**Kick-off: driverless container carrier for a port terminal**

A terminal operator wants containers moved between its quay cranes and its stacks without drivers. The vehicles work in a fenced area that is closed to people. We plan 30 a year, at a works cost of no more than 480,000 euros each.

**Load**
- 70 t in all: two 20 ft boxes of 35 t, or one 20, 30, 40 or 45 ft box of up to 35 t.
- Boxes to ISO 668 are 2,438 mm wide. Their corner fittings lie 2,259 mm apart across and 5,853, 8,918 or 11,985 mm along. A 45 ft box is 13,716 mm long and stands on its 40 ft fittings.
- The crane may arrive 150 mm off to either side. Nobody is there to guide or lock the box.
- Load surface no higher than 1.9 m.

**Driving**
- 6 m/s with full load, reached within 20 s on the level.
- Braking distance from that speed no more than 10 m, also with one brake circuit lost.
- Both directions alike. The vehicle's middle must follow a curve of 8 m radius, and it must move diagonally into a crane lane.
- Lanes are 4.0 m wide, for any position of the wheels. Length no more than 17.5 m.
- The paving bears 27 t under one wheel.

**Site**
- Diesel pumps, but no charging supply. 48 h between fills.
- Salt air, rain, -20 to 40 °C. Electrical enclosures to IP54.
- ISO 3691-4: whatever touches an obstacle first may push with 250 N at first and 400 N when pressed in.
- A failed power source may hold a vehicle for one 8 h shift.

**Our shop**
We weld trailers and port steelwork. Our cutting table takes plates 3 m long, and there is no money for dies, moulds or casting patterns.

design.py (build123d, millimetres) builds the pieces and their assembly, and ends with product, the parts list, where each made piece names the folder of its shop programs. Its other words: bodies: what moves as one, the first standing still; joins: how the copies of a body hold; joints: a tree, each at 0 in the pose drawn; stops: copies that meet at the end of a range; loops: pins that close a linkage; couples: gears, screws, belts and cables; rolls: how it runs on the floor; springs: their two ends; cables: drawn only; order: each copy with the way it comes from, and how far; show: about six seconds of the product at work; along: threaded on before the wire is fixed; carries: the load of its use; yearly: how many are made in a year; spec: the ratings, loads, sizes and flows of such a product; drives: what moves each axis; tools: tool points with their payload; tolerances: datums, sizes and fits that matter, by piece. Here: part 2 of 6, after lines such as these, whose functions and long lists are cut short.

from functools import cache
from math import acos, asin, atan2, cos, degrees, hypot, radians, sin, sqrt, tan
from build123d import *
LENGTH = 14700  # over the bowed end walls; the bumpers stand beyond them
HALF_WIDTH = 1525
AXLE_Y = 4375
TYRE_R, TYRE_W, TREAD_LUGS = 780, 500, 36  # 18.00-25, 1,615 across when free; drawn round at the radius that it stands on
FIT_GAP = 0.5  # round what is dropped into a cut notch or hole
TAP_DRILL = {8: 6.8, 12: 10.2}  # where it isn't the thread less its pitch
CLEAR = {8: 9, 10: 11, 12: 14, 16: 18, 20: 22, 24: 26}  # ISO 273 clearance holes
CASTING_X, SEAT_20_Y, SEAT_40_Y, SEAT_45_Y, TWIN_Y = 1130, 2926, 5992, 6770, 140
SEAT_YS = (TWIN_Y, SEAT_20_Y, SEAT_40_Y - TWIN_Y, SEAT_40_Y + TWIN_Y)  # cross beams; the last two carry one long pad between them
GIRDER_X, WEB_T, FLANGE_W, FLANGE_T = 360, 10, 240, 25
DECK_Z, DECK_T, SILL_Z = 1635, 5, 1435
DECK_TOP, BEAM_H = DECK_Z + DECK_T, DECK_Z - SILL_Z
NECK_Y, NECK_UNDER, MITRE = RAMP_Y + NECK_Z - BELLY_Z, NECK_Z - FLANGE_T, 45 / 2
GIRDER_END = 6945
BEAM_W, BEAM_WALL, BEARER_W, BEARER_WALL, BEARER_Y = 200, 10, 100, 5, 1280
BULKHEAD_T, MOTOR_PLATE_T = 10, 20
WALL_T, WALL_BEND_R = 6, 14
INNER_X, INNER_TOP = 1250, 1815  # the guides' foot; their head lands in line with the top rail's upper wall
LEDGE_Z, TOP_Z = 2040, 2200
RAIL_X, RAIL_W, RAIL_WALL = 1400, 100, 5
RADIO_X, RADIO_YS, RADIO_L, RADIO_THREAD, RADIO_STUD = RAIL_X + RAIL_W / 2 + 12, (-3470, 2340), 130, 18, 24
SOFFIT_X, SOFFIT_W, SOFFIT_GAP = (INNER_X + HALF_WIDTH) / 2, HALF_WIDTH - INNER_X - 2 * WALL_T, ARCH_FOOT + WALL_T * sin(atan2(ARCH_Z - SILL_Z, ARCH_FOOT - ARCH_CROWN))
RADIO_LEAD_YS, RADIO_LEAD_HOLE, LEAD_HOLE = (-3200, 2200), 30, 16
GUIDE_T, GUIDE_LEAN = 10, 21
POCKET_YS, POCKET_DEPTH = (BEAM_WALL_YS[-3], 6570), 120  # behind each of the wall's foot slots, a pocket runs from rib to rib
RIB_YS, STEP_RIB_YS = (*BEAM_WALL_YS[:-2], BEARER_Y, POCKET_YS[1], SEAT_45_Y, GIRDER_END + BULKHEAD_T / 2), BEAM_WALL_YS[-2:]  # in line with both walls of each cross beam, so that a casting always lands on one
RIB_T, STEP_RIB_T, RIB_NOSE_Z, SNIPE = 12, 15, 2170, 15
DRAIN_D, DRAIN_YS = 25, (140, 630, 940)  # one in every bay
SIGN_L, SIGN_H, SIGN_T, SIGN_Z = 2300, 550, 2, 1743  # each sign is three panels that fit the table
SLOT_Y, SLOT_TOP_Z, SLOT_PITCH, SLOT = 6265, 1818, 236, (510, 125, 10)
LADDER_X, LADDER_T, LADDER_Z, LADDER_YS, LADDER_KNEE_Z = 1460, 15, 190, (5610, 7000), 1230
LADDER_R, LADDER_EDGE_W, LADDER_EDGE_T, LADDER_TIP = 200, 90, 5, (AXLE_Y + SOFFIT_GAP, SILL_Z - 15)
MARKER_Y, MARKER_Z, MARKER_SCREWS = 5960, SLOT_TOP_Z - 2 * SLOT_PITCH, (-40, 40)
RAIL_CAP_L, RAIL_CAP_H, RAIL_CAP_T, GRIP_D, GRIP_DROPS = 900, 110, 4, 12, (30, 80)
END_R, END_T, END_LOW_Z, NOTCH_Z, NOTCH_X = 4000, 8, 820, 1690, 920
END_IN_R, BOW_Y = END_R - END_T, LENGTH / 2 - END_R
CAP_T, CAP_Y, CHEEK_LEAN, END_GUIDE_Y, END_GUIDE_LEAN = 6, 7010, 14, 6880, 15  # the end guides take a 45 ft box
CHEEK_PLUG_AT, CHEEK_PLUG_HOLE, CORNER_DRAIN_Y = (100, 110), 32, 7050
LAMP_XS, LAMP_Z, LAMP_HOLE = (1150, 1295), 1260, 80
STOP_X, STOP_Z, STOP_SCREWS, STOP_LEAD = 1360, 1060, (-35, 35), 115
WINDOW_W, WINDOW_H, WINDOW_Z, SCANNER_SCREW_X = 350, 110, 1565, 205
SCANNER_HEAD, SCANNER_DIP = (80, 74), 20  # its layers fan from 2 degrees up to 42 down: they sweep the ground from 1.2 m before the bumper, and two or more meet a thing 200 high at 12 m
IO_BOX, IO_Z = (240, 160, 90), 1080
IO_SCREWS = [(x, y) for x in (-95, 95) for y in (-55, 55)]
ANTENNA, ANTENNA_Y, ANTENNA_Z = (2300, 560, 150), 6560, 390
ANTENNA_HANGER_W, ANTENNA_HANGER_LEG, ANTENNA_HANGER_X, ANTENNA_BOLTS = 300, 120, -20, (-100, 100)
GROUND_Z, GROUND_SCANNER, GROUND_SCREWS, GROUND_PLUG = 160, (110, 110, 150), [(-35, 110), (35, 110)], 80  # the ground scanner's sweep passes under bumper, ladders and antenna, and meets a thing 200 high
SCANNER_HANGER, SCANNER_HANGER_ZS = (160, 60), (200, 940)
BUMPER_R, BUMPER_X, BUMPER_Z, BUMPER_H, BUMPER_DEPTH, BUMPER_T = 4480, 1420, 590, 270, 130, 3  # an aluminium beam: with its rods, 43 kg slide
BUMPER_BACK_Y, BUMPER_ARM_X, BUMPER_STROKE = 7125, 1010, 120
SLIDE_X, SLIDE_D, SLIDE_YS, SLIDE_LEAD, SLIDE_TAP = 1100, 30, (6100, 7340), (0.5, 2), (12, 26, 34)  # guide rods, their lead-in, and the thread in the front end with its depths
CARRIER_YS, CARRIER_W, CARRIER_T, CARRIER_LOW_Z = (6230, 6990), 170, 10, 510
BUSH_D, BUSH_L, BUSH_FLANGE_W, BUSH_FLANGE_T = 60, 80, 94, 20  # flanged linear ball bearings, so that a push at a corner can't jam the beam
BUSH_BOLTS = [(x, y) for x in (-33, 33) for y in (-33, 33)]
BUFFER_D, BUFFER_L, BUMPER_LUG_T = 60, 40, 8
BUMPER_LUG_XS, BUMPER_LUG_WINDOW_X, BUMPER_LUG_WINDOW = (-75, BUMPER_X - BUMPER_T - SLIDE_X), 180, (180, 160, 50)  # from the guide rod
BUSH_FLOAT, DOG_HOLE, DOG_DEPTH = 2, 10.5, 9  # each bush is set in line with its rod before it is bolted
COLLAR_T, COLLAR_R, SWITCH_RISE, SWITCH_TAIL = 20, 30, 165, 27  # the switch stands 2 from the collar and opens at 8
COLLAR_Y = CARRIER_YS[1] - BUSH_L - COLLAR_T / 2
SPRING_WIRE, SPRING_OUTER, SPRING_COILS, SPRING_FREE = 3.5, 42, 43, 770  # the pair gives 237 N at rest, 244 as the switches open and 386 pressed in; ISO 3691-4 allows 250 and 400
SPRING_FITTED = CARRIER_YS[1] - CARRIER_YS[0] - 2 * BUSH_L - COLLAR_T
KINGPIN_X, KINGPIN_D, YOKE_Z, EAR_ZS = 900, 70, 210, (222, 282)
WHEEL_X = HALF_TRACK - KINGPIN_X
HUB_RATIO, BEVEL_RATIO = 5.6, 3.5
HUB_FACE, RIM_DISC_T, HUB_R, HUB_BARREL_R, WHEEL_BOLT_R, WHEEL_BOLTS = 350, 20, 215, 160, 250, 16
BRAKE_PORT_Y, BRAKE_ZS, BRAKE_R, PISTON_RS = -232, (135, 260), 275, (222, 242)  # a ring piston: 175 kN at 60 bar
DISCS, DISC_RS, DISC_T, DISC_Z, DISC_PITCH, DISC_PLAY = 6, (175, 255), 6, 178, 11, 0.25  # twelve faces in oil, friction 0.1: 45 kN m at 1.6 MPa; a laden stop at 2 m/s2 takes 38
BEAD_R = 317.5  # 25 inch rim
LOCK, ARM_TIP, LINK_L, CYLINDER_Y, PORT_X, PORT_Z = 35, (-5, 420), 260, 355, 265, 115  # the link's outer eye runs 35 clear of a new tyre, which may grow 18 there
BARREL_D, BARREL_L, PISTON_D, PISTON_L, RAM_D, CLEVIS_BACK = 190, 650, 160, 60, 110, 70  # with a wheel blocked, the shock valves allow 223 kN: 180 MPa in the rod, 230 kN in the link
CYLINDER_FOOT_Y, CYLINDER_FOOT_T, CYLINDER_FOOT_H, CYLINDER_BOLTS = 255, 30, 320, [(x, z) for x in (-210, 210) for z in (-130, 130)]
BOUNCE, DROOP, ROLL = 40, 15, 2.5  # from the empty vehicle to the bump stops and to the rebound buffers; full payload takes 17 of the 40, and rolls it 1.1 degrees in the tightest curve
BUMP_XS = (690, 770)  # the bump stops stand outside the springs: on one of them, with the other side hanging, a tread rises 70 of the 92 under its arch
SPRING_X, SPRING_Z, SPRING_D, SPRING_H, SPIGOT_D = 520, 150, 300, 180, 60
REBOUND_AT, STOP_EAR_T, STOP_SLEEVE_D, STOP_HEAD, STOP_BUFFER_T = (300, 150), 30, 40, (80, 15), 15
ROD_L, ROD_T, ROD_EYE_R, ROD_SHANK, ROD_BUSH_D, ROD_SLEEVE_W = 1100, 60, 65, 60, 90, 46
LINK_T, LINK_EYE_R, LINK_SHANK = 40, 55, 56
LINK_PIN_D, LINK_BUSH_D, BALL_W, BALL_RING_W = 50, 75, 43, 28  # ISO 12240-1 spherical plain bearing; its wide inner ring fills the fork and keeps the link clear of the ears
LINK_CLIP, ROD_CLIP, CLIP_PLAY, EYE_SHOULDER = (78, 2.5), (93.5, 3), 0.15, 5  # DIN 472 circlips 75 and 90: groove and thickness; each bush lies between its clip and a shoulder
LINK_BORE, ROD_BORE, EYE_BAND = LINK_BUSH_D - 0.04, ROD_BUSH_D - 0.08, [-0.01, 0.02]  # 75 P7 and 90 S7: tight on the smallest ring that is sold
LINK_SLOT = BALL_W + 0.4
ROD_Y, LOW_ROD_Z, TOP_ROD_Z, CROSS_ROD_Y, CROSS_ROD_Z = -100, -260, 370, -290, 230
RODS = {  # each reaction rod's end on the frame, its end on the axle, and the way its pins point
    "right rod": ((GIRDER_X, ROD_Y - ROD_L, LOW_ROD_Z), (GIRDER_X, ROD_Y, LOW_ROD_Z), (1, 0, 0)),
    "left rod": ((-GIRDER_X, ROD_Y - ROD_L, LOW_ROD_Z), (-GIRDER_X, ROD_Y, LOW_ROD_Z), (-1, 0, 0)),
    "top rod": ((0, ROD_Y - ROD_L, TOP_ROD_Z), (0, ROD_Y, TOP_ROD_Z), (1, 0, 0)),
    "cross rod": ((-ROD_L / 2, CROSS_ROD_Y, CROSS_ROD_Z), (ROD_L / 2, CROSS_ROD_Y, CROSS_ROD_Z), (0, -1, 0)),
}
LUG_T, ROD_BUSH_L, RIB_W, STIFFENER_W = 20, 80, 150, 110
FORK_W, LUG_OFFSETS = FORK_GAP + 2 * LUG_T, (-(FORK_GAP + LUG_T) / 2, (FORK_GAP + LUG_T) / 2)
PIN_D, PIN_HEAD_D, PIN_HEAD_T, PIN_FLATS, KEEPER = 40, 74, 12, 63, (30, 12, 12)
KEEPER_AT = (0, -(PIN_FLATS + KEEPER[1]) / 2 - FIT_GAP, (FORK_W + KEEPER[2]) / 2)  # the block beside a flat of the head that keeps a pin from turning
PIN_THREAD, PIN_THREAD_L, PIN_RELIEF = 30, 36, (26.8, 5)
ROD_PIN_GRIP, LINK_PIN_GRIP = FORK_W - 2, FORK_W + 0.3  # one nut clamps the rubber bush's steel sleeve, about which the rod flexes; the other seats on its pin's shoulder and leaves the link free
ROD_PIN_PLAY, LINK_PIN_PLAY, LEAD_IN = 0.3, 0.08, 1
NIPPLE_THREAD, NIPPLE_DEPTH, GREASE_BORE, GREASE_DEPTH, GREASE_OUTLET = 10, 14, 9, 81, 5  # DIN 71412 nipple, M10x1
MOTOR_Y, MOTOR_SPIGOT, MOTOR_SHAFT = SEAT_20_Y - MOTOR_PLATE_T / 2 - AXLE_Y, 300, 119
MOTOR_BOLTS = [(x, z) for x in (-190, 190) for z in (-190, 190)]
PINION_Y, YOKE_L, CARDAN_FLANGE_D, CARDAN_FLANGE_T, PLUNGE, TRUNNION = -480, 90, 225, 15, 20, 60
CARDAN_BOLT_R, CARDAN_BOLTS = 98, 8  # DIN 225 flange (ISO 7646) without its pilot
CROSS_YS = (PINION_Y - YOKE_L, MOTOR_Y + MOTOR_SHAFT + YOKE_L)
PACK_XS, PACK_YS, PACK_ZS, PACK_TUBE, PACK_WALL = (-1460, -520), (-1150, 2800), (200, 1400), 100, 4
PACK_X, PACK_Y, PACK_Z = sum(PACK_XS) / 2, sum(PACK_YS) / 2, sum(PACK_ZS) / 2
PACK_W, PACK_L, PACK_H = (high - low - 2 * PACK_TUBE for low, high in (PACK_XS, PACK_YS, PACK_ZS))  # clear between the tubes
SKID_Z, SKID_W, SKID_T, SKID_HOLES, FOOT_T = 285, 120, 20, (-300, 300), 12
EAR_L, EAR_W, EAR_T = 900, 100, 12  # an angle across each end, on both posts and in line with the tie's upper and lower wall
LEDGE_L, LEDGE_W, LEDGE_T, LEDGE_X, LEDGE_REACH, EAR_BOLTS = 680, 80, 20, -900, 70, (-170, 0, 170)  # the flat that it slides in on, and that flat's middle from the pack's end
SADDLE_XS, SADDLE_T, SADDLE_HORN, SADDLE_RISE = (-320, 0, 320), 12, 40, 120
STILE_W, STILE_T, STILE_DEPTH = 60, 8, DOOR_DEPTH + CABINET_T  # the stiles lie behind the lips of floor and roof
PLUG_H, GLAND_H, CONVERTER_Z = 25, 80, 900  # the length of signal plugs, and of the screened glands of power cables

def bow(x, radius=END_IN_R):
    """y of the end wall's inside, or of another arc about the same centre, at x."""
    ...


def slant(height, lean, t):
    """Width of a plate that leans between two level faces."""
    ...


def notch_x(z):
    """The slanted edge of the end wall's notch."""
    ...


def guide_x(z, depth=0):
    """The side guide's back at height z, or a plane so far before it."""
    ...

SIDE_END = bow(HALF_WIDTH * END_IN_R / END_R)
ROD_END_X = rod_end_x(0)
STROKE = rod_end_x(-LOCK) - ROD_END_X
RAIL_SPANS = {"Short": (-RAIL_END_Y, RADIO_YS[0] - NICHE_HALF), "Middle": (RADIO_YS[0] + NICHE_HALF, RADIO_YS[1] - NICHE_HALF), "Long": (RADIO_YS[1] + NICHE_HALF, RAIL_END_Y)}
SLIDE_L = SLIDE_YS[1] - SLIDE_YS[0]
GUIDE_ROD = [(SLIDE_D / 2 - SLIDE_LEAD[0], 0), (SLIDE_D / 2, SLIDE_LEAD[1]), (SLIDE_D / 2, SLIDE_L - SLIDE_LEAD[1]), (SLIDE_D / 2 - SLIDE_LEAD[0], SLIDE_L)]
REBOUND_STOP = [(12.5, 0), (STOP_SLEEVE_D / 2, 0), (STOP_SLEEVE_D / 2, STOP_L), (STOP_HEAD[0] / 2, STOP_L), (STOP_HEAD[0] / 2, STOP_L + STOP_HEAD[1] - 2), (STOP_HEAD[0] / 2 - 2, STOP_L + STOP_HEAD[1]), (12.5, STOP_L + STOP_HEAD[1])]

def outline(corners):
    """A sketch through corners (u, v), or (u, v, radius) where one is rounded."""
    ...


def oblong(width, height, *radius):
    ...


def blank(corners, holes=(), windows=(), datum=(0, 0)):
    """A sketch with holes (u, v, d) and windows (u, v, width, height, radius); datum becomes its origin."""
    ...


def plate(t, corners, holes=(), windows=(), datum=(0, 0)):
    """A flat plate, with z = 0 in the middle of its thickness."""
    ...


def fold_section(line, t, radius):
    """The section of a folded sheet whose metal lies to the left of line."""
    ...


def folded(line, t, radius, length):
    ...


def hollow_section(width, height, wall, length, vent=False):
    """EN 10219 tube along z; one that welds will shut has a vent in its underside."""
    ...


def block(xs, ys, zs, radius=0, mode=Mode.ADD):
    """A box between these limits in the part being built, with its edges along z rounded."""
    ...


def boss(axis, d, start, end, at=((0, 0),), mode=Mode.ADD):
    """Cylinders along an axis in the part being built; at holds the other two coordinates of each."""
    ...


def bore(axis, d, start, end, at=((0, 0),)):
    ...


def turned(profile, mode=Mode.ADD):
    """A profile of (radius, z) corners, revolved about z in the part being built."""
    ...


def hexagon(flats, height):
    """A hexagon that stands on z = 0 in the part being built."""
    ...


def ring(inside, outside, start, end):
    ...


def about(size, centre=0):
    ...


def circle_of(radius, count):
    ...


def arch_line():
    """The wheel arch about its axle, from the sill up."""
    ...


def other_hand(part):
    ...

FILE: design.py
def make_end_soffit():
    inner, outer = about(SOFFIT_W, SOFFIT_X)
    start = AXLE_Y + SOFFIT_GAP
    ribs = sorted(y for y in (start, *RIB_YS, *STEP_RIB_YS, bow(outer)) if y >= start)
    drains = [(SOFFIT_X, round(near + (far - near) / 3), DRAIN_D) for near, far in zip(ribs, ribs[1:])]
    with BuildPart() as piece:
        extrude(blank([(inner, start), (outer, start), (outer, LENGTH / 2), (inner, LENGTH / 2)], drains, datum=(SOFFIT_X, start)), WALL_T / 2, both=True)
        boss("z", 2 * END_IN_R, *about(WALL_T), [(-SOFFIT_X, BOW_Y - start)], Mode.INTERSECT)
    return piece.part


def make_arch_liner():
    return folded(arch_line(), WALL_T, WALL_BEND_R, SOFFIT_W)


def wall_rib(t, notches=()):
    """Backs the guide from its foot to the top rail; its lower corners are sniped for the welds, and let wax and water pass."""
    inner, outer = about(SOFFIT_W, SOFFIT_X)
    low, high = SILL_Z + WALL_T, LEDGE_Z - WALL_T
    corners = [(inner, low + SNIPE), (inner + SNIPE, low), (outer - SNIPE, low), (outer, low + SNIPE), *notches, (outer, high - 20), (outer - 20, high), (RAIL_X, high), (RAIL_X, RIB_NOSE_Z),
               (guide_x(RIB_NOSE_Z), RIB_NOSE_Z), (inner, INNER_TOP)]
    return plate(t, corners, datum=(SOFFIT_X, SILL_Z))


def make_wall_rib():
    return wall_rib(RIB_T)


def make_step_rib():
    """Notched round both step pockets."""
    mouth, back = HALF_WIDTH - WALL_T, HALF_WIDTH - POCKET_DEPTH - WALL_T
    spans = [about(SLOT[1] + 2 * WALL_T + 2 * FIT_GAP, SLOT_TOP_Z - k * SLOT_PITCH) for k in (1, 0)]
    return wall_rib(STEP_RIB_T, [corner for low, high in spans for corner in ((mouth, low), (back, low, WALL_BEND_R + WALL_T), (back, high, WALL_BEND_R + WALL_T), (mouth, high))])


def make_step_pocket():
    """Keeps the weather out of the wall; its floor is flush with the slot's edge."""
    (low, high), depth = about(SLOT[1]), POCKET_DEPTH - WALL_T
    return folded([(0, low), (-depth, low), (-depth, high), (0, high)], WALL_T, WALL_BEND_R, POCKET_YS[1] - POCKET_YS[0] - RIB_T)


def top_rail(which):
    """Shut at both ends; the weld along the ledge then seals its vent."""
    start, end = RAIL_SPANS[which]
    return hollow_section(RAIL_W, TOP_Z - LEDGE_Z, RAIL_WALL, end - start, vent=True)


def make_short_top_rail():
    return top_rail("Short")


def make_middle_top_rail():
    return top_rail("Middle")


def make_long_top_rail():
    return top_rail("Long")


def make_rail_end():
    (left, right), (low, high) = about(RAIL_W), about(TOP_Z - LEDGE_Z)
    return plate(RAIL_WALL, [(left, low), (right, low), (right, high, 2 * RAIL_WALL), (left, high, 2 * RAIL_WALL)])


def make_niche_back():
    """Shuts the wall behind a radio antenna, from the ledge to the guide's head."""
    return flat_bar(RADIO_L, TOP_Z - LEDGE_Z, RAIL_WALL)


def make_rail_cap():
    """Tread plate over the rail above the ladders of end B."""
    return folded([(RAIL_CAP_T, -RAIL_CAP_H), (RAIL_CAP_T, RAIL_CAP_T), (15 - RAIL_W, RAIL_CAP_T)], RAIL_CAP_T, 2 * RAIL_WALL, RAIL_CAP_L)


def make_grip_rib():
    with BuildPart() as piece:
        boss("z", GRIP_D, *about(RAIL_CAP_L - 40))
    return piece.part


def make_side_guide():
    width = (RAIL_X - INNER_X - WALL_T) / sin(radians(GUIDE_LEAN))
    return plate(GUIDE_T, oblong(2 * SIDE_END / 5, width), datum=(0, -width / 2))


def make_ladder_plate():
    (back, front), corner = LADDER_YS, bow(LADDER_X * END_IN_R / END_R)
    corners = [(AXLE_Y + SOFFIT_GAP, SILL_Z), LADDER_TIP, (back, LADDER_KNEE_Z, LADDER_R), (back, LADDER_Z, LADDER_R + LADDER_EDGE_T), (front, LADDER_Z, 20), (front, END_LOW_Z), (corner, END_LOW_Z), (corner, SILL_Z)]
    slots = [(SLOT_Y, SLOT_TOP_Z - k * SLOT_PITCH, *SLOT) for k in range(2, 7)]
    holes = [(MARKER_Y, MARKER_Z, LEAD_HOLE), *[(MARKER_Y, MARKER_Z + z, CLEAR[8]) for z in MARKER_SCREWS]]
    return plate(LADDER_T, corners, holes, slots, datum=(SLOT_Y, SILL_Z))


def make_ladder_edge():
    """The rolled flange behind the ladder plate's edge toward the wheel, from the foot of that edge."""
    line = [LADDER_TIP, (LADDER_YS[0], LADDER_KNEE_Z), (LADDER_YS[0], LADDER_Z), (LADDER_YS[0] + 2 * LADDER_R, LADDER_Z)]
    return folded([(y - LADDER_YS[0], z - LADDER_Z) for y, z in line], LADDER_EDGE_T, LADDER_R, LADDER_EDGE_W)


def make_sign_panel():
    return plate(SIGN_T, oblong(SIGN_L - 2, SIGN_H, 2))


def make_radio_antenna():
    with BuildPart() as piece:
        turned([(0, -RADIO_STUD), (RADIO_THREAD / 2, -RADIO_STUD), (RADIO_THREAD / 2, 0), (RADIO_L / 2 - 10, 0), (RADIO_L / 2 - 10, TOP_Z - LEDGE_Z, 12), (0, TOP_Z - LEDGE_Z)])
    return piece.part


def make_antenna_boss():
    return ring(RADIO_THREAD, 2 * RADIO_THREAD, 0, RADIO_STUD - WALL_T)


def make_marker_lamp():
    with BuildPart() as piece:
        block(about(50), about(125), (0, 35), 14)
        fillet(piece.edges().group_by(Axis.Z)[-1], 10)
        boss("z", LEAD_HOLE - 2, -LADDER_T - 5, 0)  # the lead's sleeve
        bore("z", 8, 0, 24, [(0, y) for y in MARKER_SCREWS])
    return piece.part


# ---- End walls
def on_wall(x, z, apex=LENGTH / 2):
    """The plane that touches end wall A at x and z: its x runs toward the vehicle's -x, its y up."""
    angle = asin(x / END_R)
    return Plane((x, apex - END_R * (1 - cos(angle)), z), (-cos(angle), sin(angle), 0), (sin(angle), cos(angle), 0))


def rolled_section(radius, t, start_x, end_x):
    """An arc of sheet with its apex at the origin, cut square at both ends."""
    start, end = (90 - degrees(asin(x / radius)) for x in (start_x, end_x))
    with BuildSketch() as sketch:
        with BuildLine():
            outer = CenterArc((0, -radius), radius, end, start - end)
            inner = CenterArc((0, -radius), radius - t, end, start - end)
            Line(outer @ 0, inner @ 0)
            Line(outer @ 1, inner @ 1)
        make_face()
    return sketch.sketch


def make_right_end_wall():
    """Half of a bowed wall, from the sill's height at its apex."""
    top, notch, low = TOP_Z + CAP_T - SILL_Z, NOTCH_Z - SILL_Z, END_LOW_Z - SILL_Z
    run = (notch_x(TOP_Z + CAP_T) - NOTCH_X) / 2
    cuts = [
        (LADDER_X, 0, outline([(0, 0), (-200, 0), (-200, low), (0, low)])),
        (NOTCH_X + run, 0, outline([(run, notch), (300, notch), (300, top), (-run, top)])),
        (WINDOW_W / 2, WINDOW_Z - SILL_Z, outline([(0, -WINDOW_H / 2, 30), (WINDOW_W, -WINDOW_H / 2), (WINDOW_W, WINDOW_H / 2), (0, WINDOW_H / 2, 30)])),
    ]
    holes = [*[(x, LAMP_Z, LAMP_HOLE) for x in LAMP_XS], *[(STOP_X, STOP_Z + z, CLEAR[8]) for z in STOP_SCREWS], (STOP_X, STOP_Z - STOP_LEAD, LEAD_HOLE), (SCANNER_SCREW_X, WINDOW_Z, CLEAR[8])]
    with BuildPart() as piece:
        extrude(Plane.XY.offset(low) * rolled_section(END_R, END_T, 0, HALF_WIDTH), top - low, dir=(0, 0, 1))
        block((0, NOTCH_X - 100), (-END_R, END_T), (notch, top), mode=Mode.SUBTRACT)
        for x, z, sketch in cuts:
            extrude(on_wall(x, z, 0) * sketch, 50, both=True, mode=Mode.SUBTRACT)
        for x, z, d in holes:
            with Locations(on_wall(x, z - SILL_Z, 0)):
                Cylinder(d / 2, 50, mode=Mode.SUBTRACT)
    return piece.part


def make_left_end_wall():
    return other_hand(make_right_end_wall())


def make_corner_cheek():
    height, lean = slant(TOP_Z - DECK_TOP, CHEEK_LEAN, WALL_T), (TOP_Z - DECK_TOP) * tan(radians(END_GUIDE_LEAN))
    low, high = (bow(notch_x(z) + 1.5 * WALL_T) - END_GUIDE_Y for z in (DECK_TOP, TOP_Z))
    return plate(WALL_T, [(-GUIDE_T / 2, 0), (low, 0), (high, height), (lean - GUIDE_T / 2, height)], [(*CHEEK_PLUG_AT, CHEEK_PLUG_HOLE)])


def make_cheek_plug():
    """Shuts the hole through which the corner is waxed."""
    return grommet(CHEEK_PLUG_HOLE, 0, WALL_T, 6)


def make_end_guide():
    """Leans from the nose deck to the corner cap, tight between the cheek and the side guide."""
    foot_z, lean = INNER_TOP + GUIDE_T * sin(radians(GUIDE_LEAN)), radians(END_GUIDE_LEAN)
    height, knee, side = slant(TOP_Z - DECK_TOP, END_GUIDE_LEAN, GUIDE_T), (foot_z - DECK_TOP) / cos(lean), guide_x(foot_z, GUIDE_T)
    low, high = (notch_x(z) + 1.5 * WALL_T for z in (DECK_TOP + GUIDE_T * sin(lean), TOP_Z))
    corners = [(low, 0), (INNER_X, 0), (INNER_X, knee - 12), (side, knee - 8), (side, knee), (guide_x(TOP_Z - GUIDE_T * sin(lean), GUIDE_T), height), (high, height)]
    return plate(GUIDE_T, corners, datum=(CASTING_X, 0))


def make_corner_cap():
    with BuildPart() as piece:
        with BuildSketch():
            Rectangle(RAIL_X + RAIL_W - notch_x(TOP_Z), 400, align=Align.MIN)
            with Locations((-notch_x(TOP_Z), BOW_Y - CAP_Y)):
                Circle(END_IN_R, mode=Mode.INTERSECT)
        extrude(amount=CAP_T / 2, both=True)
    return piece.part


def make_lamp():
    """Round LED lamp in its rubber grommet, whose bead snaps behind the wall."""
    neck = LAMP_HOLE / 2
    with BuildPart() as piece:
        turned([(0, -45), (neck - 6, -45), (neck + 0.7, -END_T - 2), (neck + 0.7, -END_T - 0.25), (neck, -END_T - 0.25), (neck, 0), (50, 0), (50, 7, 4), (42, 7), (30, 15, 30), (0, 15)])
    return piece.part


def make_stop_button_box():
    with BuildPart() as piece:
        block(about(80), about(110), (0, 60), 8)
        fillet(piece.edges().group_by(Axis.Z)[-1], 5)
        boss("y", 22, -75, -55, [(0, 32)])
        bore("z", 8, 0, 24, [(0, y) for y in STOP_SCREWS])
        bore("z", 22, 40, 60)
    return piece.part


def make_stop_button():
    with BuildPart() as piece:
        turned([(0, 40), (11, 40), (11, 72), (20, 72), (20, 86, 8), (0, 86)])
    return piece.part


def scanner_screws():
    return [on_wall(0, 0).location.inverse() * on_wall(x, 0).location for x in (-SCANNER_SCREW_X, SCANNER_SCREW_X)]


def make_obstacle_scanner():
    """Its flange lies behind the wall; laser head, horn and status lamp look through the window."""
    with BuildPart() as piece:
        extrude(Plane((0, -WINDOW_H / 2, -END_T), (1, 0, 0), (0, -1, 0)) * rolled_section(END_IN_R, 25, -SCANNER_SCREW_X - 25, SCANNER_SCREW_X + 25), WINDOW_H, dir=(0, 1, 0))
        block(about(WINDOW_W - 10), about(WINDOW_H - 10), (-150, -6), 28)
        boss("z", 84, -6, 0, [(-115, 0), (115, 0)])
        Cylinder(SCANNER_HEAD[0] / 2, SCANNER_HEAD[1], rotation=(SCANNER_DIP - 90, 0, 0))
        with Locations(*scanner_screws()):
            Cylinder(4, 80, mode=Mode.SUBTRACT)
    return piece.part


def make_remote_io_box():
    with BuildPart() as piece:
        housing(*IO_BOX, PLUG_H)
        bore("z", 8, 0, 24, IO_SCREWS)
    return piece.part


def make_scanner_hanger():
    """A channel down the end bulkhead's face; the ground scanner sits between its legs."""
    (width, leg), (low, high) = SCANNER_HANGER, SCANNER_HANGER_ZS
    datum = GROUND_Z - (low + high) / 2
    with BuildPart() as piece:
        add(folded([(-width / 2, leg), (-width / 2, 0), (width / 2, 0), (width / 2, leg)], WALL_T, WALL_BEND_R, high - low))
        bore("y", CLEAR[8], 0, WALL_T, [(x, datum + z) for x, z in GROUND_SCREWS])
        bore("y", LEAD_HOLE, 0, WALL_T, [(0, datum + GROUND_PLUG)])
    return piece.part


def make_ground_scanner():
    """Hangs head down, its back on z = 0; the laser sweeps the plane y = 0."""
    width, depth, top = GROUND_SCANNER
    with BuildPart() as piece:
        block(about(width), (30, top), (0, depth), 10)
        boss("y", width - 10, -15, 40, [(0, depth / 2)])
        bore("z", 8, 0, 20, GROUND_SCREWS)
    return piece.part


def make_antenna_hanger():
    height = NECK_UNDER - ANTENNA_Z
    with BuildPart() as piece:
        back, tip = about(ANTENNA_HANGER_LEG, ANTENNA_HANGER_X)
        extrude(fold_section([(tip, height), (back, height), (back, 0), (tip, 0)], WALL_T, WALL_BEND_R), ANTENNA_HANGER_W / 2, both=True)
        bore("y", CLEAR[16], 0, WALL_T, [(0, z) for z in ANTENNA_BOLTS])
    return piece.part


def make_antenna_rib():
    """Stands across the hanger's channel, and keeps the antenna from swaying."""
    (back, tip), low, high = about(ANTENNA_HANGER_LEG, ANTENNA_HANGER_X), WALL_T, NECK_UNDER - ANTENNA_Z - WALL_T
    inside = back + WALL_T
    return plate(WALL_T, [(inside + 20, low), (tip, low), (tip, high), (inside + 20, high), (inside, high - 20), (inside, low + 20)])


def make_transponder_antenna():
    with BuildPart() as piece:
        block(about(ANTENNA[0]), about(ANTENNA[1]), (-ANTENNA[2], 0), 50)
        chamfer(piece.edges().group_by(Axis.Z)[0], 25)
        bore("z", 12, -25, 0, [(x, y) for x in (-GIRDER_X, GIRDER_X) for y in ANTENNA_BOLTS])
    return piece.part


# ---- Bumpers
def make_bumper_face():
    with BuildPart() as piece:
        extrude(rolled_section(BUMPER_R, BUMPER_T, -BUMPER_X, BUMPER_X), BUMPER_H / 2, both=True)
    return piece.part


def make_bumper_rib():
    """Top or bottom of the beam, with an arm back to each guide rod."""
    with BuildPart() as piece:
        with BuildSketch(mode=Mode.PRIVATE) as bay:
            Rectangle(2 * BUMPER_ARM_X, BUMPER_R)
            with Locations((0, BOW_Y - BUMPER_BACK_Y)):
                Circle(BUMPER_R - BUMPER_DEPTH, mode=Mode.INTERSECT)
            fillet(bay.vertices().group_by(Axis.Y)[-1], 120)
        with BuildSketch():
            Rectangle(2 * (BUMPER_X - BUMPER_T), BUMPER_R, align=(Align.CENTER, Align.MIN))
            with Locations((0, BOW_Y - BUMPER_BACK_Y)):
                Circle(BUMPER_R - BUMPER_T, mode=Mode.INTERSECT)
            add(bay.sketch, mode=Mode.SUBTRACT)
        extrude(amount=BUMPER_T / 2, both=True)
    return piece.part


def make_bumper_cheek():
    front = bow(BUMPER_X * (1 - BUMPER_T / BUMPER_R), BUMPER_R - BUMPER_T) - BUMPER_BACK_Y
    return plate(BUMPER_T, [(0, -BUMPER_H / 2), (front, -BUMPER_H / 2), (front, BUMPER_H / 2), (-100, BUMPER_H / 2, 10)])


def bumper_lug(hole):
    """A bulkhead between the ribs, out to the cheek, which brings it the weight of the beam and of a man who steps on it."""
    (inner, outer), (low, high) = BUMPER_LUG_XS, about(BUMPER_H - 2 * BUMPER_T)
    return plate(BUMPER_LUG_T, [(inner, low), (outer, low), (outer, high), (inner, high)], [(0, 0, hole)], [(BUMPER_LUG_WINDOW_X, 0, *BUMPER_LUG_WINDOW)])


def make_bumper_lug():
    return bumper_lug(SLIDE_D + FIT_GAP)


def make_bumper_front_lug():
    """The guide rod's end is bolted to it, so that the beam comes off and leaves rods and springs in place."""
    return bumper_lug(CLEAR[12] + BUSH_FLOAT)


def drilled_hole(d, depth):
    """The profile of a blind hole from z = 0, down to the drill's point."""
    return [(0, 0), (d / 2, 0), (d / 2, depth - 0.3 * d), (0, depth)]


def make_guide_rod():
    thread, tapped, drilled = SLIDE_TAP
    dog = Plane((0, -SLIDE_D / 2, SLIDE_YS[1] - COLLAR_Y))
    with BuildPart() as piece:
        turned([(0, 0), *GUIDE_ROD, (0, SLIDE_L)])
        turned(drilled_hole(TAP_DRILL[thread], drilled), Mode.SUBTRACT)
        bore("z", thread, 0, tapped)
        revolve(dog * outline(drilled_hole(DOG_HOLE, DOG_DEPTH)), Axis(dog.origin, dog.y_dir), mode=Mode.SUBTRACT)  # for the collar bolt's tip
    return piece.part


def make_bumper_carrier():
    """A folded channel about the guide rod, which runs along x."""
    (back, front), top, low = about(CARRIER_YS[1] - CARRIER_YS[0]), END_LOW_Z - BUMPER_Z, CARRIER_LOW_Z - BUMPER_Z
    with BuildPart() as piece:
        extrude(fold_section([(front, low), (front, top), (back, top), (back, low)], CARRIER_T, 24), CARRIER_W / 2, both=True)
        bore("x", BUSH_D + 2 * BUSH_FLOAT, back, front)
        bore("x", 10, back, front, BUSH_BOLTS)
        bore("x", 18, 0, front, [(SWITCH_RISE, 0)])
    return piece.part


def make_carrier_gusset():
    """Leads a push on the bumper from the carrier to the end bulkhead and the last cross beam."""
    tip = SEAT_YS[-1] + BEAM_W / 2 - GIRDER_END
    return plate(BULKHEAD_T, [(0, 0), (0, 300), (tip, DECK_Z - 30 - END_LOW_Z), (tip, 0)], [(0.6 * tip, 280, 340)])


def make_carrier_cheek():
    """Braces the carrier's front leg, which the buffer strikes."""
    low = CARRIER_LOW_Z - END_LOW_Z
    return plate(WALL_T, [(0, low), (0, 0, 34), (-340, 0), (-340, -30), (-40, low)])


def make_guide_bush():
    """Its balls and wipers are drawn as a plain bore"""
    with BuildPart() as piece:
        boss("z", BUSH_D, -BUSH_L, 0)
        chamfer(piece.edges().group_by(Axis.Z)[0], LEAD_IN)
        block(about(BUSH_FLANGE_W), about(BUSH_FLANGE_W), (0, BUSH_FLANGE_T), 16)
        bore("z", SLIDE_D + 0.1, -BUSH_L, BUSH_FLANGE_T)
        bore("z", 10 + 2 * BUSH_FLOAT, 0, BUSH_FLANGE_T, BUSH_BOLTS)
    return piece.part


def make_bumper_buffer():
    return ring(SLIDE_D + 2, BUFFER_D, 0, BUFFER_L)


def make_spring_collar():
    """Takes the spring's push, stops the bumper on its way out, and is the switch's target."""
    right = [(COLLAR_R, -COLLAR_R, 15), (COLLAR_R, 20, 20), (15, 45, 20), (15, SWITCH_RISE + 15, 8)]
    with BuildPart() as piece:
        extrude(blank(right + [(-x, *rest) for x, *rest in right[::-1]], [(0, 0, SLIDE_D + 0.3)]), COLLAR_T / 2, both=True)
        bore("y", 10, -COLLAR_R, 0)
    return piece.part


def make_bumper_spring():
    """The coil as the sleeve that it fills"""
    return ring(SPRING_OUTER - 2 * SPRING_WIRE, SPRING_OUTER, 0, SPRING_FITTED)


def make_bumper_switch():
    with BuildPart() as piece:
        boss("z", 18, 2 - BUSH_L, SWITCH_TAIL - 12)
        hexagon(24, 5)  # lock nut
        boss("z", 12, 0, SWITCH_TAIL)
    return piece.part

# ---- Steer-drive axle, bought whole. Its turning parts are drawn along z, those of a wheel end from the kingpin outward.
# Gears are drawn at their pitch faces without teeth, and each bearing as one ring
def make_axle_housing():
    stop_top = SPRING_Z + SPRING_H - BOUNCE
    with BuildPart() as piece:
        extrude(Plane.YZ * outline(oblong(220, 260, 40)), 700, both=True)
        Sphere(255, rotation=(0, 90, 0))
        boss("y", 300, -225, -150)
        boss("y", 220, -420, -150)
        for way in (-1, 1):
            block((way * 680, way * 770), about(180), about(2 * YOKE_Z), 20)
            for up in (-1, 1):
                block((way * 700, way * (KINGPIN_X + 75)), about(150), (up * 130, up * YOKE_Z), 74)
                block((way * 240, way * 280), (CYLINDER_FOOT_Y - 55, CYLINDER_FOOT_Y), (up * 70, up * CYLINDER_FOOT_H / 2))
                block((way * 250.1, way * 280), (CYLINDER_FOOT_Y, CYLINDER_FOOT_Y + 20), (up * 70, up * CYLINDER_FOOT_H / 2))  # shoulders take the cylinder's thrust
            boss("z", SPRING_D, 100, SPRING_Z, [(way * SPRING_X, 0)])
            block([way * x for x in BUMP_XS], about(120), (YOKE_Z, stop_top), 15)
            block(about(80, way * REBOUND_AT[0]), (-70, 70), (100, stop_top), 15)
            block(about(100, way * REBOUND_AT[0]), (-80, REBOUND_AT[1] + 50), (stop_top - STOP_EAR_T, stop_top), 25)
            block(about(80, way * CYLINDER_BOLTS[-1][0]), (60, CYLINDER_FOOT_Y), about(CYLINDER_FOOT_H))
        for offset in LUG_OFFSETS:
            low_lug = outline([(ROD_Y - 60, LOW_ROD_Z - 60, 50), (ROD_Y + 50, LOW_ROD_Z - 60, 50), (90, -100), (ROD_Y, -20), (ROD_Y - 60, -120)])
            for x in (-GIRDER_X, GIRDER_X):
                extrude(Plane.YZ.offset(x + offset) * low_lug, LUG_T / 2, both=True)
            extrude(Plane.YZ.offset(offset) * outline([(ROD_Y - 90, 140), (30, 225), (ROD_Y + 45, TOP_ROD_Z + 60, 45), (ROD_Y - 60, TOP_ROD_Z + 60, 45)]), LUG_T / 2, both=True)
            cross_lug = outline([(ROD_L / 2 - 110, 0), (ROD_L / 2 + 60, 0), (ROD_L / 2 + 60, CROSS_ROD_Z + 60, 50), (ROD_L / 2 - 55, CROSS_ROD_Z + 60, 50)])
            extrude(Plane.XZ.offset(-CROSS_ROD_Y + offset) * cross_lug, LUG_T / 2, both=True)
        block((ROD_L / 2 - 110, ROD_L / 2 + 60), (CROSS_ROD_Y - FORK_W / 2, -100), (-40, 60))
        with Locations(*[rod_place(*rod) * Pos(ROD_L, 0, 0) * Pos(KEEPER_AT) for rod in RODS.values()]):
            Box(*KEEPER)
        # Oil room, bearing seats and pin holes
        Sphere(232, rotation=(0, 90, 0), mode=Mode.SUBTRACT)
        bore("x", 170, -660, 660)
        bore("x", 60.2, -780, 780)
        bore("y", 150, -400, -150)
        bore("y", 70.2, -420, -400)
        bore("z", KINGPIN_D, -YOKE_Z, YOKE_Z, [(-KINGPIN_X, 0), (KINGPIN_X, 0)])
        bore("z", SPIGOT_D + FIT_GAP, SPRING_Z - 25, SPRING_Z, [(-SPRING_X, 0), (SPRING_X, 0)])
        bore("z", STOP_SLEEVE_D + 16, stop_top - STOP_EAR_T, stop_top, [(way * REBOUND_AT[0], REBOUND_AT[1]) for way in (-1, 1)])
        bore("x", PIN_D, -500, 500, [(ROD_Y, LOW_ROD_Z), (ROD_Y, TOP_ROD_Z)])
        bore("y", PIN_D, *about(FORK_W, CROSS_ROD_Y), [(ROD_L / 2, CROSS_ROD_Z)])
        bore("y", 24, CYLINDER_FOOT_Y - 40, CYLINDER_FOOT_Y, CYLINDER_BOLTS)
    return piece.part


def make_differential():
    """Case, crown wheel and both inner half shafts, each with the ball of its constant-velocity joint."""
    with BuildPart() as piece:
        turned([(0, -KINGPIN_X), (30, -KINGPIN_X), (30, -290), (55, -290), (55, -150), (120, -95), (205, -95), (205, -205 / BEVEL_RATIO - 1), (130, -130 / BEVEL_RATIO - 1), (120, -40),
                (120, 100, 50), (55, 150), (55, 290), (30, 290), (30, KINGPIN_X), (0, KINGPIN_X)])
        with Locations((0, 0, -KINGPIN_X), (0, 0, KINGPIN_X)):
            Sphere(58)
    return piece.part


def make_differential_bearing():
    return ring(110.1, 170, 240, 278)  # taper roller 32022


def drive_flange(face, back):
    """The tapped flange that a cardan yoke is bolted to."""
    boss("z", CARDAN_FLANGE_D, back, face)
    bore("z", 16, back, face, circle_of(CARDAN_BOLT_R, CARDAN_BOLTS))


def make_bevel_pinion():
    with BuildPart() as piece:
        turned([(0, 135), (135 / BEVEL_RATIO, 135), (205 / BEVEL_RATIO, 205), (45, 215), (45, 239.9), (35, 239.9), (35, 420.2), (45, 420.2), (45, -PINION_Y), (0, -PINION_Y)])
        drive_flange(-PINION_Y, -PINION_Y - 22)
    return piece.part


def make_pinion_bearing():
    return ring(70.1, 150, 0, 38)  # taper roller 31314


def make_kingpin():
    return ring(12, KINGPIN_D, 130, EAR_ZS[1])  # drilled for grease


def make_kingpin_bush():
    return ring(KINGPIN_D + 0.1, 85, *EAR_ZS)


def make_thrust_bearing():
    return ring(KINGPIN_D, 130, YOKE_Z, EAR_ZS[0] - 0.05)


def make_knuckle():
    """The kingpin line is z, the spindle points along x, the steering arm along y."""
    tip_x, tip_y = ARM_TIP
    with BuildPart() as piece:
        revolve(outline([(95, 30.1), (95, 285), (135, 285), (135, 100), (170, 100), (170, 85), (240, 85), (300, 75), (378, 75), (378, 70), (412, 70), (412, 30.1)]), Axis.X)
        for up in (-1, 1):
            extrude(Plane.XY.offset(up * sum(EAR_ZS) / 2) * outline([(-70, -70, 69), (120, -70), (120, 70), (-70, 70, 69)]), (EAR_ZS[1] - EAR_ZS[0]) / 2, both=True)
        extrude(outline([(100, 130), (100, 270), (tip_x + 42, tip_y + 45, 40), (tip_x - 45, tip_y + 45, 40), (tip_x - 45, tip_y - 60, 60)]), FORK_W / 2, both=True)
        block((tip_x - 60, tip_x + 100), (tip_y - 95, tip_y + 60), about(LINK_SLOT), mode=Mode.SUBTRACT)
        with Locations(*[Pos(-KINGPIN_X, 0, z) * link_place() * Pos(LINK_L, 0, 0) * Pos(KEEPER_AT) for z in (0, -2 * KEEPER_AT[2])]):
            Box(*KEEPER)
        bore("z", LINK_PIN_D, *about(FORK_W), [ARM_TIP])
        bore("z", 85, -EAR_ZS[1], EAR_ZS[1])
        bore("x", 30, 95, 135, [(BRAKE_PORT_Y, 0)])
    return piece.part


def make_steering_encoder():
    with BuildPart() as piece:
        turned([(5.05, 1), (44, 1), (44, 0), (62, 0), (62, 10), (32, 10), (32, 55, 5), (0, 55), (0, 30.1), (5.05, 30.1)])
        boss("x", 16, -50, -25, [(0, 35)])
    return piece.part


def make_encoder_shaft():
    with BuildPart() as piece:
        turned([(0, -20), (6, -20), (6, 0), (5, 0), (5, 30), (0, 30)])
    return piece.part


def make_sun_shaft():
    """Outer half shaft, from the bell of the constant-velocity joint to the sun gear."""
    with BuildPart() as piece:
        Sphere(80)
        turned([(0, 60), (42, 60), (42, 94.8), (30, 94.8), (30, 412.2), (38, 412.2), (38, 476), (0, 476)])
        Sphere(58.1, mode=Mode.SUBTRACT)
        bore("z", 200, -100, -20)
    return piece.part


def make_wheel_hub():
    with BuildPart() as piece:
        turned([(130, 150), (HUB_BARREL_R, 150), (HUB_BARREL_R, HUB_FACE - 45, 20), (285, HUB_FACE - 45), (285, HUB_FACE), (HUB_R, HUB_FACE), (HUB_R, 482), (195, 482), (195, 385), (112.5, 385), (112.5, 330), (104, 330), (120, 227), (130, 227)])
        bore("z", 24, HUB_FACE - 45, HUB_FACE, circle_of(WHEEL_BOLT_R, WHEEL_BOLTS))
    return piece.part


def make_inner_wheel_bearing():
    return ring(170.1, 260, 170.05, 227)  # taper roller 32034


def make_outer_wheel_bearing():
    return ring(150.1, 225, 330, 377.95)  # taper roller 32030


def make_hub_seal():
    return ring(200.1, 260, 150, 167)


def make_spindle_nut():
    return ring(140, 185, 378, 395)


def make_ring_gear():
    with BuildPart() as piece:
        turned([(70, 395), (191, 395), (191, 476), (175, 476), (175, 411), (70, 411)])
    return piece.part


def make_planet_carrier():
    """The hub's cap, with three planets on its inside and the oil plug in its middle."""
    with BuildPart() as piece:
        turned([(0, 482), (HUB_R, 482), (HUB_R, 500, 12), (150, 500), (135, 508), (22, 508), (22, 518), (0, 518)])
        boss("z", 135, 416, 476, circle_of(106.5, 3))
        boss("z", 60, 476, 482, circle_of(106.5, 3))
        boss("z", 20, 500, 508, circle_of(180, 12))
    return piece.part


def make_brake_disc():
    """Lined on both faces; it slides on the hub's splines, which are left out"""
    return ring(2 * HUB_BARREL_R, 2 * DISC_RS[1], 0, DISC_T)


def make_brake_housing():
    """On the knuckle's flange, with its steel plates between the discs and its face seal on the hub, all drawn as one"""
    (back, front), (inner, outer), lining = BRAKE_ZS, PISTON_RS, DISC_RS[0]
    rooms = [(DISC_Z + k * DISC_PITCH - (DISC_PLAY if k else 13), DISC_Z + k * DISC_PITCH + DISC_T + DISC_PLAY) for k in range(DISCS)]
    plates = [corner for low, high in rooms for corner in ((lining, low), (DISC_RS[1] + 2, low), (DISC_RS[1] + 2, high), (lining, high))][1:-1]
    with BuildPart() as piece:
        turned([(BRAKE_R, back), (inner - 17, back), (inner - 17, rooms[0][0]), (inner, rooms[0][0]), (inner, back + 8), (outer, back + 8), (outer, rooms[0][0]), *plates,
                (HUB_BARREL_R + FIT_GAP, rooms[-1][1]), (HUB_BARREL_R + FIT_GAP, front), (BRAKE_R, front, 15)])
        bore("z", 12, back, back + 8, [(BRAKE_PORT_Y, 0)])
    return piece.part


def make_brake_piston():
    """Its slack adjusters are left out"""
    (inner, outer), back, face = PISTON_RS, BRAKE_ZS[0] + 10, DISC_Z - DISC_PLAY
    with BuildPart() as piece:
        turned([(inner, back), (outer, back), (outer, face - 12), (DISC_RS[1], face - 12), (DISC_RS[1], face), (DISC_RS[0], face), (DISC_RS[0], face - 12), (inner, face - 12)])
    return piece.part


# ---- Wheels
def make_rim():
    """Five-piece 13.00-25 rim with its disc, about the middle of the tyre."""
    disc = HUB_FACE - WHEEL_X
    with BuildPart() as piece:
        turned([(HUB_R + FIT_GAP, disc), (302, disc), (302, -185), (365, -185, 10), (375, -202), (388, -202, 5), (384, -165, 14), (BEAD_R, -165), (BEAD_R, 165), (384, 165, 14), (392, 212, 6), (376, 212, 4), (364, 186, 10),
                (334, 186), (334, 204, 5), (316, 204), (316, 214, 4), (298, 214, 6), (302, disc + RIM_DISC_T, 10), (HUB_R + FIT_GAP, disc + RIM_DISC_T)])
        boss("x", 16, 278, 305, [(0, 110)])  # the tyre's valve
        boss("z", 12, 110, 190, [(286, 0)])
        bore("z", CLEAR[24], disc, disc + RIM_DISC_T, circle_of(WHEEL_BOLT_R, WHEEL_BOLTS))
    return piece.part


def make_tyre():
    half = TYRE_W / 2
    outside = [(BEAD_R, 120), (BEAD_R, 165), (390, 165), (402, 215, 30), (540, half + 8, 350), (TYRE_R - 14, half - 18, 45), (TYRE_R, 90, 600)]
    inside = [(420, 130, 40), (520, half - 35, 90), (TYRE_R - 80, half - 60, 80)]
    with BuildPart() as piece:
        turned([*inside[::-1], *outside, *[(r, -z, *round_) for r, z, *round_ in (*outside[::-1], *inside)]])
        grooves = []
        for way in (-1, 1):
            groove = outline([(TYRE_R + 10, way * 25), (TYRE_R - 30, way * 35), (TYRE_R - 45, way * (half - 45)), (TYRE_R - 125, way * (half + 5)), (TYRE_R + 10, way * (half + 5))])
            grooves += [Rot(0, 0, 360 * (k + way / 4) / TREAD_LUGS) * Rot(102, 0, 0) * groove.face() for k in range(TREAD_LUGS)]
        extrude(Sketch(grooves), 17, both=True, mode=Mode.SUBTRACT)
    return piece.part


# ---- Steering
def make_steering_cylinder():
    """Each port breaks into the bore's end face, so that oil gets behind the piston at full lock."""
    with BuildPart() as piece:
        boss("x", BARREL_D, *about(BARREL_L))
        for x in {x for x, _ in CYLINDER_BOLTS}:
            block(about(80, x), (CYLINDER_FOOT_Y - CYLINDER_Y, CYLINDER_FOOT_Y - CYLINDER_Y + CYLINDER_FOOT_T), about(CYLINDER_FOOT_H))
        boss("z", 40, PISTON_D / 2, PORT_Z, [(-PORT_X, 0), (PORT_X, 0)])
        bore("y", CLEAR[24], CYLINDER_FOOT_Y - CYLINDER_Y, 0, CYLINDER_BOLTS)
        bore("x", PISTON_D, *about(2 * STROKE + PISTON_L))
        bore("x", RAM_D, *about(BARREL_L))
        bore("z", 16, PISTON_D / 2 - 10, PORT_Z, [(-PORT_X, 0), (PORT_X, 0)])
    return piece.part


def make_piston_rod():
    with BuildPart() as piece:
        boss("x", RAM_D - 0.1, 35 - ROD_END_X, ROD_END_X - 35)
        boss("x", PISTON_D - 0.1, *about(PISTON_L))
        for way in (-1, 1):
            block((way * (ROD_END_X - CLEVIS_BACK), way * (ROD_END_X + 45)), about(RAM_D), about(FORK_W), 30)
            block((way * (ROD_END_X - LINK_EYE_R - 7), way * (ROD_END_X + 50)), about(BARREL_D), about(LINK_SLOT), mode=Mode.SUBTRACT)
            bore("z", LINK_PIN_D, *about(FORK_W), [(way * ROD_END_X, 0)])
        with Locations(*sides(Pos(0, -CYLINDER_Y, 0) * link_place() * Pos(KEEPER_AT))):
            Box(*KEEPER)
    return piece.part


def eyed_bar(length, t, eye_r, shank, eye_bore, seat, clip, flats=0):
    """A bar cut from plate, with a bored eye at x = 0 and at length: a shoulder, the seat and a circlip's groove. A long one has flats on its eyes for the vises."""
    eyes, (groove, clip_t) = [(0, 0), (length, 0)], clip
    with BuildPart() as piece:
        with BuildSketch() as sketch:
            Rectangle(length, shank, align=(Align.MIN, Align.CENTER))
            with Locations(*eyes):
                RectangleRounded(2 * eye_r, 2 * eye_r, eye_r - flats / 2) if flats else Circle(eye_r)
            fillet([corner for corner in sketch.vertices() if abs(abs(corner.Y) - shank / 2) < 0.01], eye_r)
            with Locations(*eyes):
                Circle(eye_bore / 2 - EYE_SHOULDER, mode=Mode.SUBTRACT)
        extrude(amount=t / 2, both=True)
        bore("z", eye_bore, -seat / 2, t / 2, eyes)
        bore("z", groove, seat / 2, seat / 2 + clip_t + CLIP_PLAY, eyes)
        chamfer([edge for edge in piece.edges().filter_by(GeomType.CIRCLE).group_by(Axis.Z)[-1] if abs(edge.radius - eye_bore / 2) < 0.01], LEAD_IN)
    return piece.part


def make_track_link():
    return eyed_bar(LINK_L, LINK_T, LINK_EYE_R, LINK_SHANK, LINK_BORE, BALL_RING_W, LINK_CLIP)


def make_link_bush():
    """Both rings and their seals as one, with the grease groove in the bore"""
    inside, outside = LINK_PIN_D / 2, LINK_BUSH_D / 2
    half = [(inside + 1, 2), (inside, 3), (inside, BALL_W / 2), (inside + 4, BALL_W / 2), (inside + 4, BALL_RING_W / 2), (outside - LEAD_IN, BALL_RING_W / 2), (outside, BALL_RING_W / 2 - LEAD_IN)]
    with BuildPart() as piece:
        turned(half + [(r, -z) for r, z in half[::-1]])
    return piece.part


def make_circlip(groove, t):
    """As it lies in its groove, with a hole for the pliers each side of its gap."""
    with BuildPart() as piece:
        add(ring(groove - 15, groove, 0, t))
        block((0, groove), about(12), (0, t), mode=Mode.SUBTRACT)
        bore("z", 3, 0, t, [(groove / 2 - 6, y) for y in (-10, 10)])
    return piece.part


def pin_profile(d, grip):
    """A headed pin, from the underside of its head down to its thread."""
    shank, thread, relief, tip = d / 2, PIN_THREAD / 2, PIN_RELIEF[0] / 2, -grip - PIN_THREAD_L
    return [(0, tip), (thread - 2, tip), (thread, tip + 2), (thread, -grip - PIN_RELIEF[1]), (relief, -grip - PIN_RELIEF[1]), (relief, -grip), (shank - LEAD_IN, -grip),
            (shank, LEAD_IN - grip), (shank, 0), (PIN_HEAD_D / 2, 0), (PIN_HEAD_D / 2, PIN_HEAD_T - LEAD_IN), (PIN_HEAD_D / 2 - LEAD_IN, PIN_HEAD_T), (0, PIN_HEAD_T)]


def pin(d, grip):
    with BuildPart() as piece:
        turned(pin_profile(d, grip))
        for way in (-1, 1):
            block(about(PIN_HEAD_D), (way * PIN_FLATS / 2, way * PIN_HEAD_D), (0, PIN_HEAD_T), mode=Mode.SUBTRACT)
    return piece.part


def make_link_pin():
    """Greased from its head; the outlets lie on the neutral axis."""
    floor = PIN_HEAD_T - GREASE_DEPTH
    with BuildPart() as piece:
        add(pin(LINK_PIN_D - LINK_PIN_PLAY, LINK_PIN_GRIP))
        turned([(0, floor), (GREASE_BORE / 2, floor + 0.3 * GREASE_BORE), (GREASE_BORE / 2, PIN_HEAD_T), (0, PIN_HEAD_T)], Mode.SUBTRACT)
        bore("z", NIPPLE_THREAD, PIN_HEAD_T - NIPPLE_DEPTH, PIN_HEAD_T)
        bore("y", GREASE_OUTLET, *about(LINK_PIN_D), [(0, floor + GREASE_BORE)])
    return piece.part


def make_grease_nipple():
    with BuildPart() as piece:
        hexagon(11, 3)
        turned([(0, -5.5), (NIPPLE_THREAD / 2, -5.5), (NIPPLE_THREAD / 2, 3), (2.4, 5), (3.25, 8), (2, 10.5), (0, 10.5)])
    return piece.part


def make_pin_nut():
    with BuildPart() as piece:
        hexagon(46, 30)
        turned([(0, 0), (31, 0), (31, 4), (22, 9), (0, 9)])
        bore("z", PIN_THREAD, 0, 30)
    return piece.part


# ---- Suspension
def make_reaction_rod():
    return eyed_bar(ROD_L, ROD_T, ROD_EYE_R, ROD_SHANK, ROD_BORE, ROD_SLEEVE_W, ROD_CLIP, flats=40)


def make_rod_bush():
    with BuildPart() as piece:
        half = [(PIN_D / 2, ROD_BUSH_L / 2), (30, ROD_BUSH_L / 2), (34, ROD_SLEEVE_W / 2), (ROD_BUSH_D / 2 - FIT_GAP, ROD_SLEEVE_W / 2), (ROD_BUSH_D / 2, ROD_SLEEVE_W / 2 - LEAD_IN)]
        turned(half + [(r, -z) for r, z in half[::-1]])
    return piece.part


def make_rod_pin():
    return pin(PIN_D - ROD_PIN_PLAY, ROD_PIN_GRIP)


def make_pin_keeper():
    return flat_bar(*KEEPER)


def make_rubber_spring():
    """Four rubber layers between steel plates, with a spigot at each end."""
    r, layer = SPRING_D / 2, (SPRING_H - 8) / 4
    waists = [corner for k in range(4) for corner in ((r, k * layer), (r, k * layer + 8), (r - 16, (k + 0.5) * layer + 4, 14))]
    with BuildPart() as piece:
        turned([(0, -15), (SPIGOT_D / 2, -15, 3), (SPIGOT_D / 2, 0), *waists, (r, SPRING_H - 8), (r, SPRING_H), (SPIGOT_D / 2, SPRING_H), (SPIGOT_D / 2, SPRING_H + 35, 3), (0, SPRING_H + 35)])
    return piece.part


def make_rebound_stop():
    with BuildPart() as piece:
        turned(REBOUND_STOP)
    return piece.part


def make_rebound_buffer():
    return ring(STOP_SLEEVE_D, STOP_HEAD[0], 0, STOP_BUFFER_T)


# ---- Traction motor (its flange on z = 0, the shaft toward +z) and cardan shaft
def make_motor_stator():
    with BuildPart() as piece:
        block(about(460), about(460), (-35, 0), 30)
        turned([(0, 10), (MOTOR_SPIGOT / 2 - LEAD_IN, 10), (MOTOR_SPIGOT / 2, 9), (MOTOR_SPIGOT / 2, -35), (220, -35), (220, -640, 25), (0, -640)])
        block(about(240), (200, 310), (-560, -320), 15)
        bore("z", 283, -570, -70)
        for span in ((-570, -525), (-115, -70)):
            bore("z", 390, *span)  # room round the end windings
        bore("z", 170, -609, -31)
        bore("z", 80.4, -640, 10)
        bore("z", 20, -35, 0, MOTOR_BOLTS)
    return piece.part


def make_motor_rotor():
    with BuildPart() as piece:
        turned([(0, -790), (15, -790), (15, -740), (40, -740), (40, -700), (125, -700), (125, -680), (40, -680), (40, -569.9), (50, -569.9), (50, -520), (140, -520), (140, -120), (50, -120), (50, -70.1), (40, -70.1), (40, MOTOR_SHAFT), (0, MOTOR_SHAFT)])
        drive_flange(MOTOR_SHAFT, MOTOR_SHAFT - 22)
    return piece.part


def make_motor_bearing():
    return ring(80.1, 170, 0, 39)  # 6316


def make_parking_brake():
    with BuildPart() as piece:
        turned([(41, -640), (165, -640), (165, -760, 12), (41, -760), (41, -700.5), (130, -700.5), (130, -679.5), (41, -679.5)])
    return piece.part


def make_motor_resolver():
    with BuildPart() as piece:
        turned([(15.5, -760), (55, -760), (55, -810, 6), (0, -810), (0, -795), (15.5, -795)])
    return piece.part


def cardan_fork():
    """Two ears about a cross at the origin, rising along z."""
    for way in (-1, 1):
        extrude(Plane.YZ.offset(way * TRUNNION) * outline([(-28, -28, 27), (28, -28, 27), (28, YOKE_L - 10), (-28, YOKE_L - 10)]), 12, both=True)
    bore("x", 30.1, -72, 72)


def make_cardan_yoke():
    with BuildPart() as piece:
        cardan_fork()
        boss("z", CARDAN_FLANGE_D, YOKE_L - CARDAN_FLANGE_T, YOKE_L)
        bore("z", 16.2, YOKE_L - CARDAN_FLANGE_T, YOKE_L, circle_of(CARDAN_BOLT_R, CARDAN_BOLTS))
    return piece.part


def make_cardan_cross():
    with BuildPart() as piece:
        for axis in "xy":
            boss(axis, 30, -72, 72)
        block(about(95.8), about(36), about(36))
        block(about(36), about(95.8), about(36))
    return piece.part


def make_cardan_tube():
    with BuildPart() as piece:
        cardan_fork()
        block(about(144), about(56), (YOKE_L - 25, YOKE_L))
        boss("z", 110, YOKE_L - 25, 520)
        with BuildSketch(Plane.XY.offset(120)):
            RegularPolygon(35.05, 8, major_radius=False, rotation=22.5)
        extrude(amount=400, mode=Mode.SUBTRACT)
    return piece.part


def make_cardan_spline():
    with BuildPart() as piece:
        cardan_fork()
        block(about(144), about(56), (YOKE_L - 25, YOKE_L))
        boss("z", 110, YOKE_L - 25, CROSS_YS[0] - CROSS_YS[1] - 520 - PLUNGE)
        with BuildSketch(Plane.XY.offset(YOKE_L)):
            RegularPolygon(35, 8, major_radius=False, rotation=22.5)
        extrude(amount=CROSS_YS[0] - CROSS_YS[1] - 120 - PLUNGE - YOKE_L)
    return piece.part


# ---- Power pack
def make_pack_post():
    return hollow_section(PACK_TUBE, PACK_TUBE, PACK_WALL, PACK_H + 2 * PACK_TUBE)


def make_pack_rail():
    return hollow_section(PACK_TUBE, PACK_TUBE, PACK_WALL, PACK_L, vent=True)


def make_pack_tie():
    return hollow_section(PACK_TUBE, PACK_TUBE, PACK_WALL, PACK_W, vent=True)


def flat_bar(length, width, t, thread=0, holes=()):
    """Sawn flat along x, with holes on its middle line."""
    return plate(t, oblong(length, width), [(x, 0, thread) for x in holes])


def make_skid_bar():
    return flat_bar(PACK_W, SKID_W, SKID_T, 16, SKID_HOLES)


def make_pack_ear():
    """EN 10056 angle along x, with its heel on the axis; the leg along y lies on the ledge. Its root radius is left out"""
    with BuildPart() as piece:
        extrude(Plane.YZ * outline([(0, 0), (EAR_W, 0), (EAR_W, EAR_T), (EAR_T, EAR_T), (EAR_T, EAR_W), (0, EAR_W)]), EAR_L / 2, both=True)
        bore("z", 12, 0, EAR_T, [(x, LEDGE_REACH) for x in EAR_BOLTS])
    return piece.part


def make_pack_stile():
    return flat_bar(PACK_H, STILE_W, STILE_T)


def make_pack_ledge():
    return flat_bar(LEDGE_L, LEDGE_W, LEDGE_T, CLEAR[16], [PACK_X - LEDGE_X + x for x in EAR_BOLTS])


def saddle(centre, width):
    """A hook under the ledge, whose horns are welded up both walls of a cross member; x runs away from the pack's end."""
    (near, far), (toe, throat) = about(width + 2 * FIT_GAP, centre), about(LEDGE_W, LEDGE_REACH)
    seat, chin, low, top = PACK_ZS[1] - EAR_T - LEDGE_T, PACK_ZS[1] + 12, PACK_ZS[1] - 120, SILL_Z + SADDLE_RISE
    corners = [(toe, seat), (toe, seat - 25), (throat + 60, low, 40), (far + SADDLE_HORN, chin, 40), (far + SADDLE_HORN, top - 40), (far + 10, top), (far, top), (far, SILL_Z, width / 10), (near, SILL_Z, width / 10),
               (near, top), (near - 10, top), (near - SADDLE_HORN, top - 40), (near - SADDLE_HORN, chin, 15), (throat + 15, chin, 15), (throat + 15, seat, 15)]
    return plate(SADDLE_T, corners, datum=(0, SILL_Z))


def make_bearer_saddle():
    return saddle(PACK_YS[0] + BEARER_Y, BEARER_W)
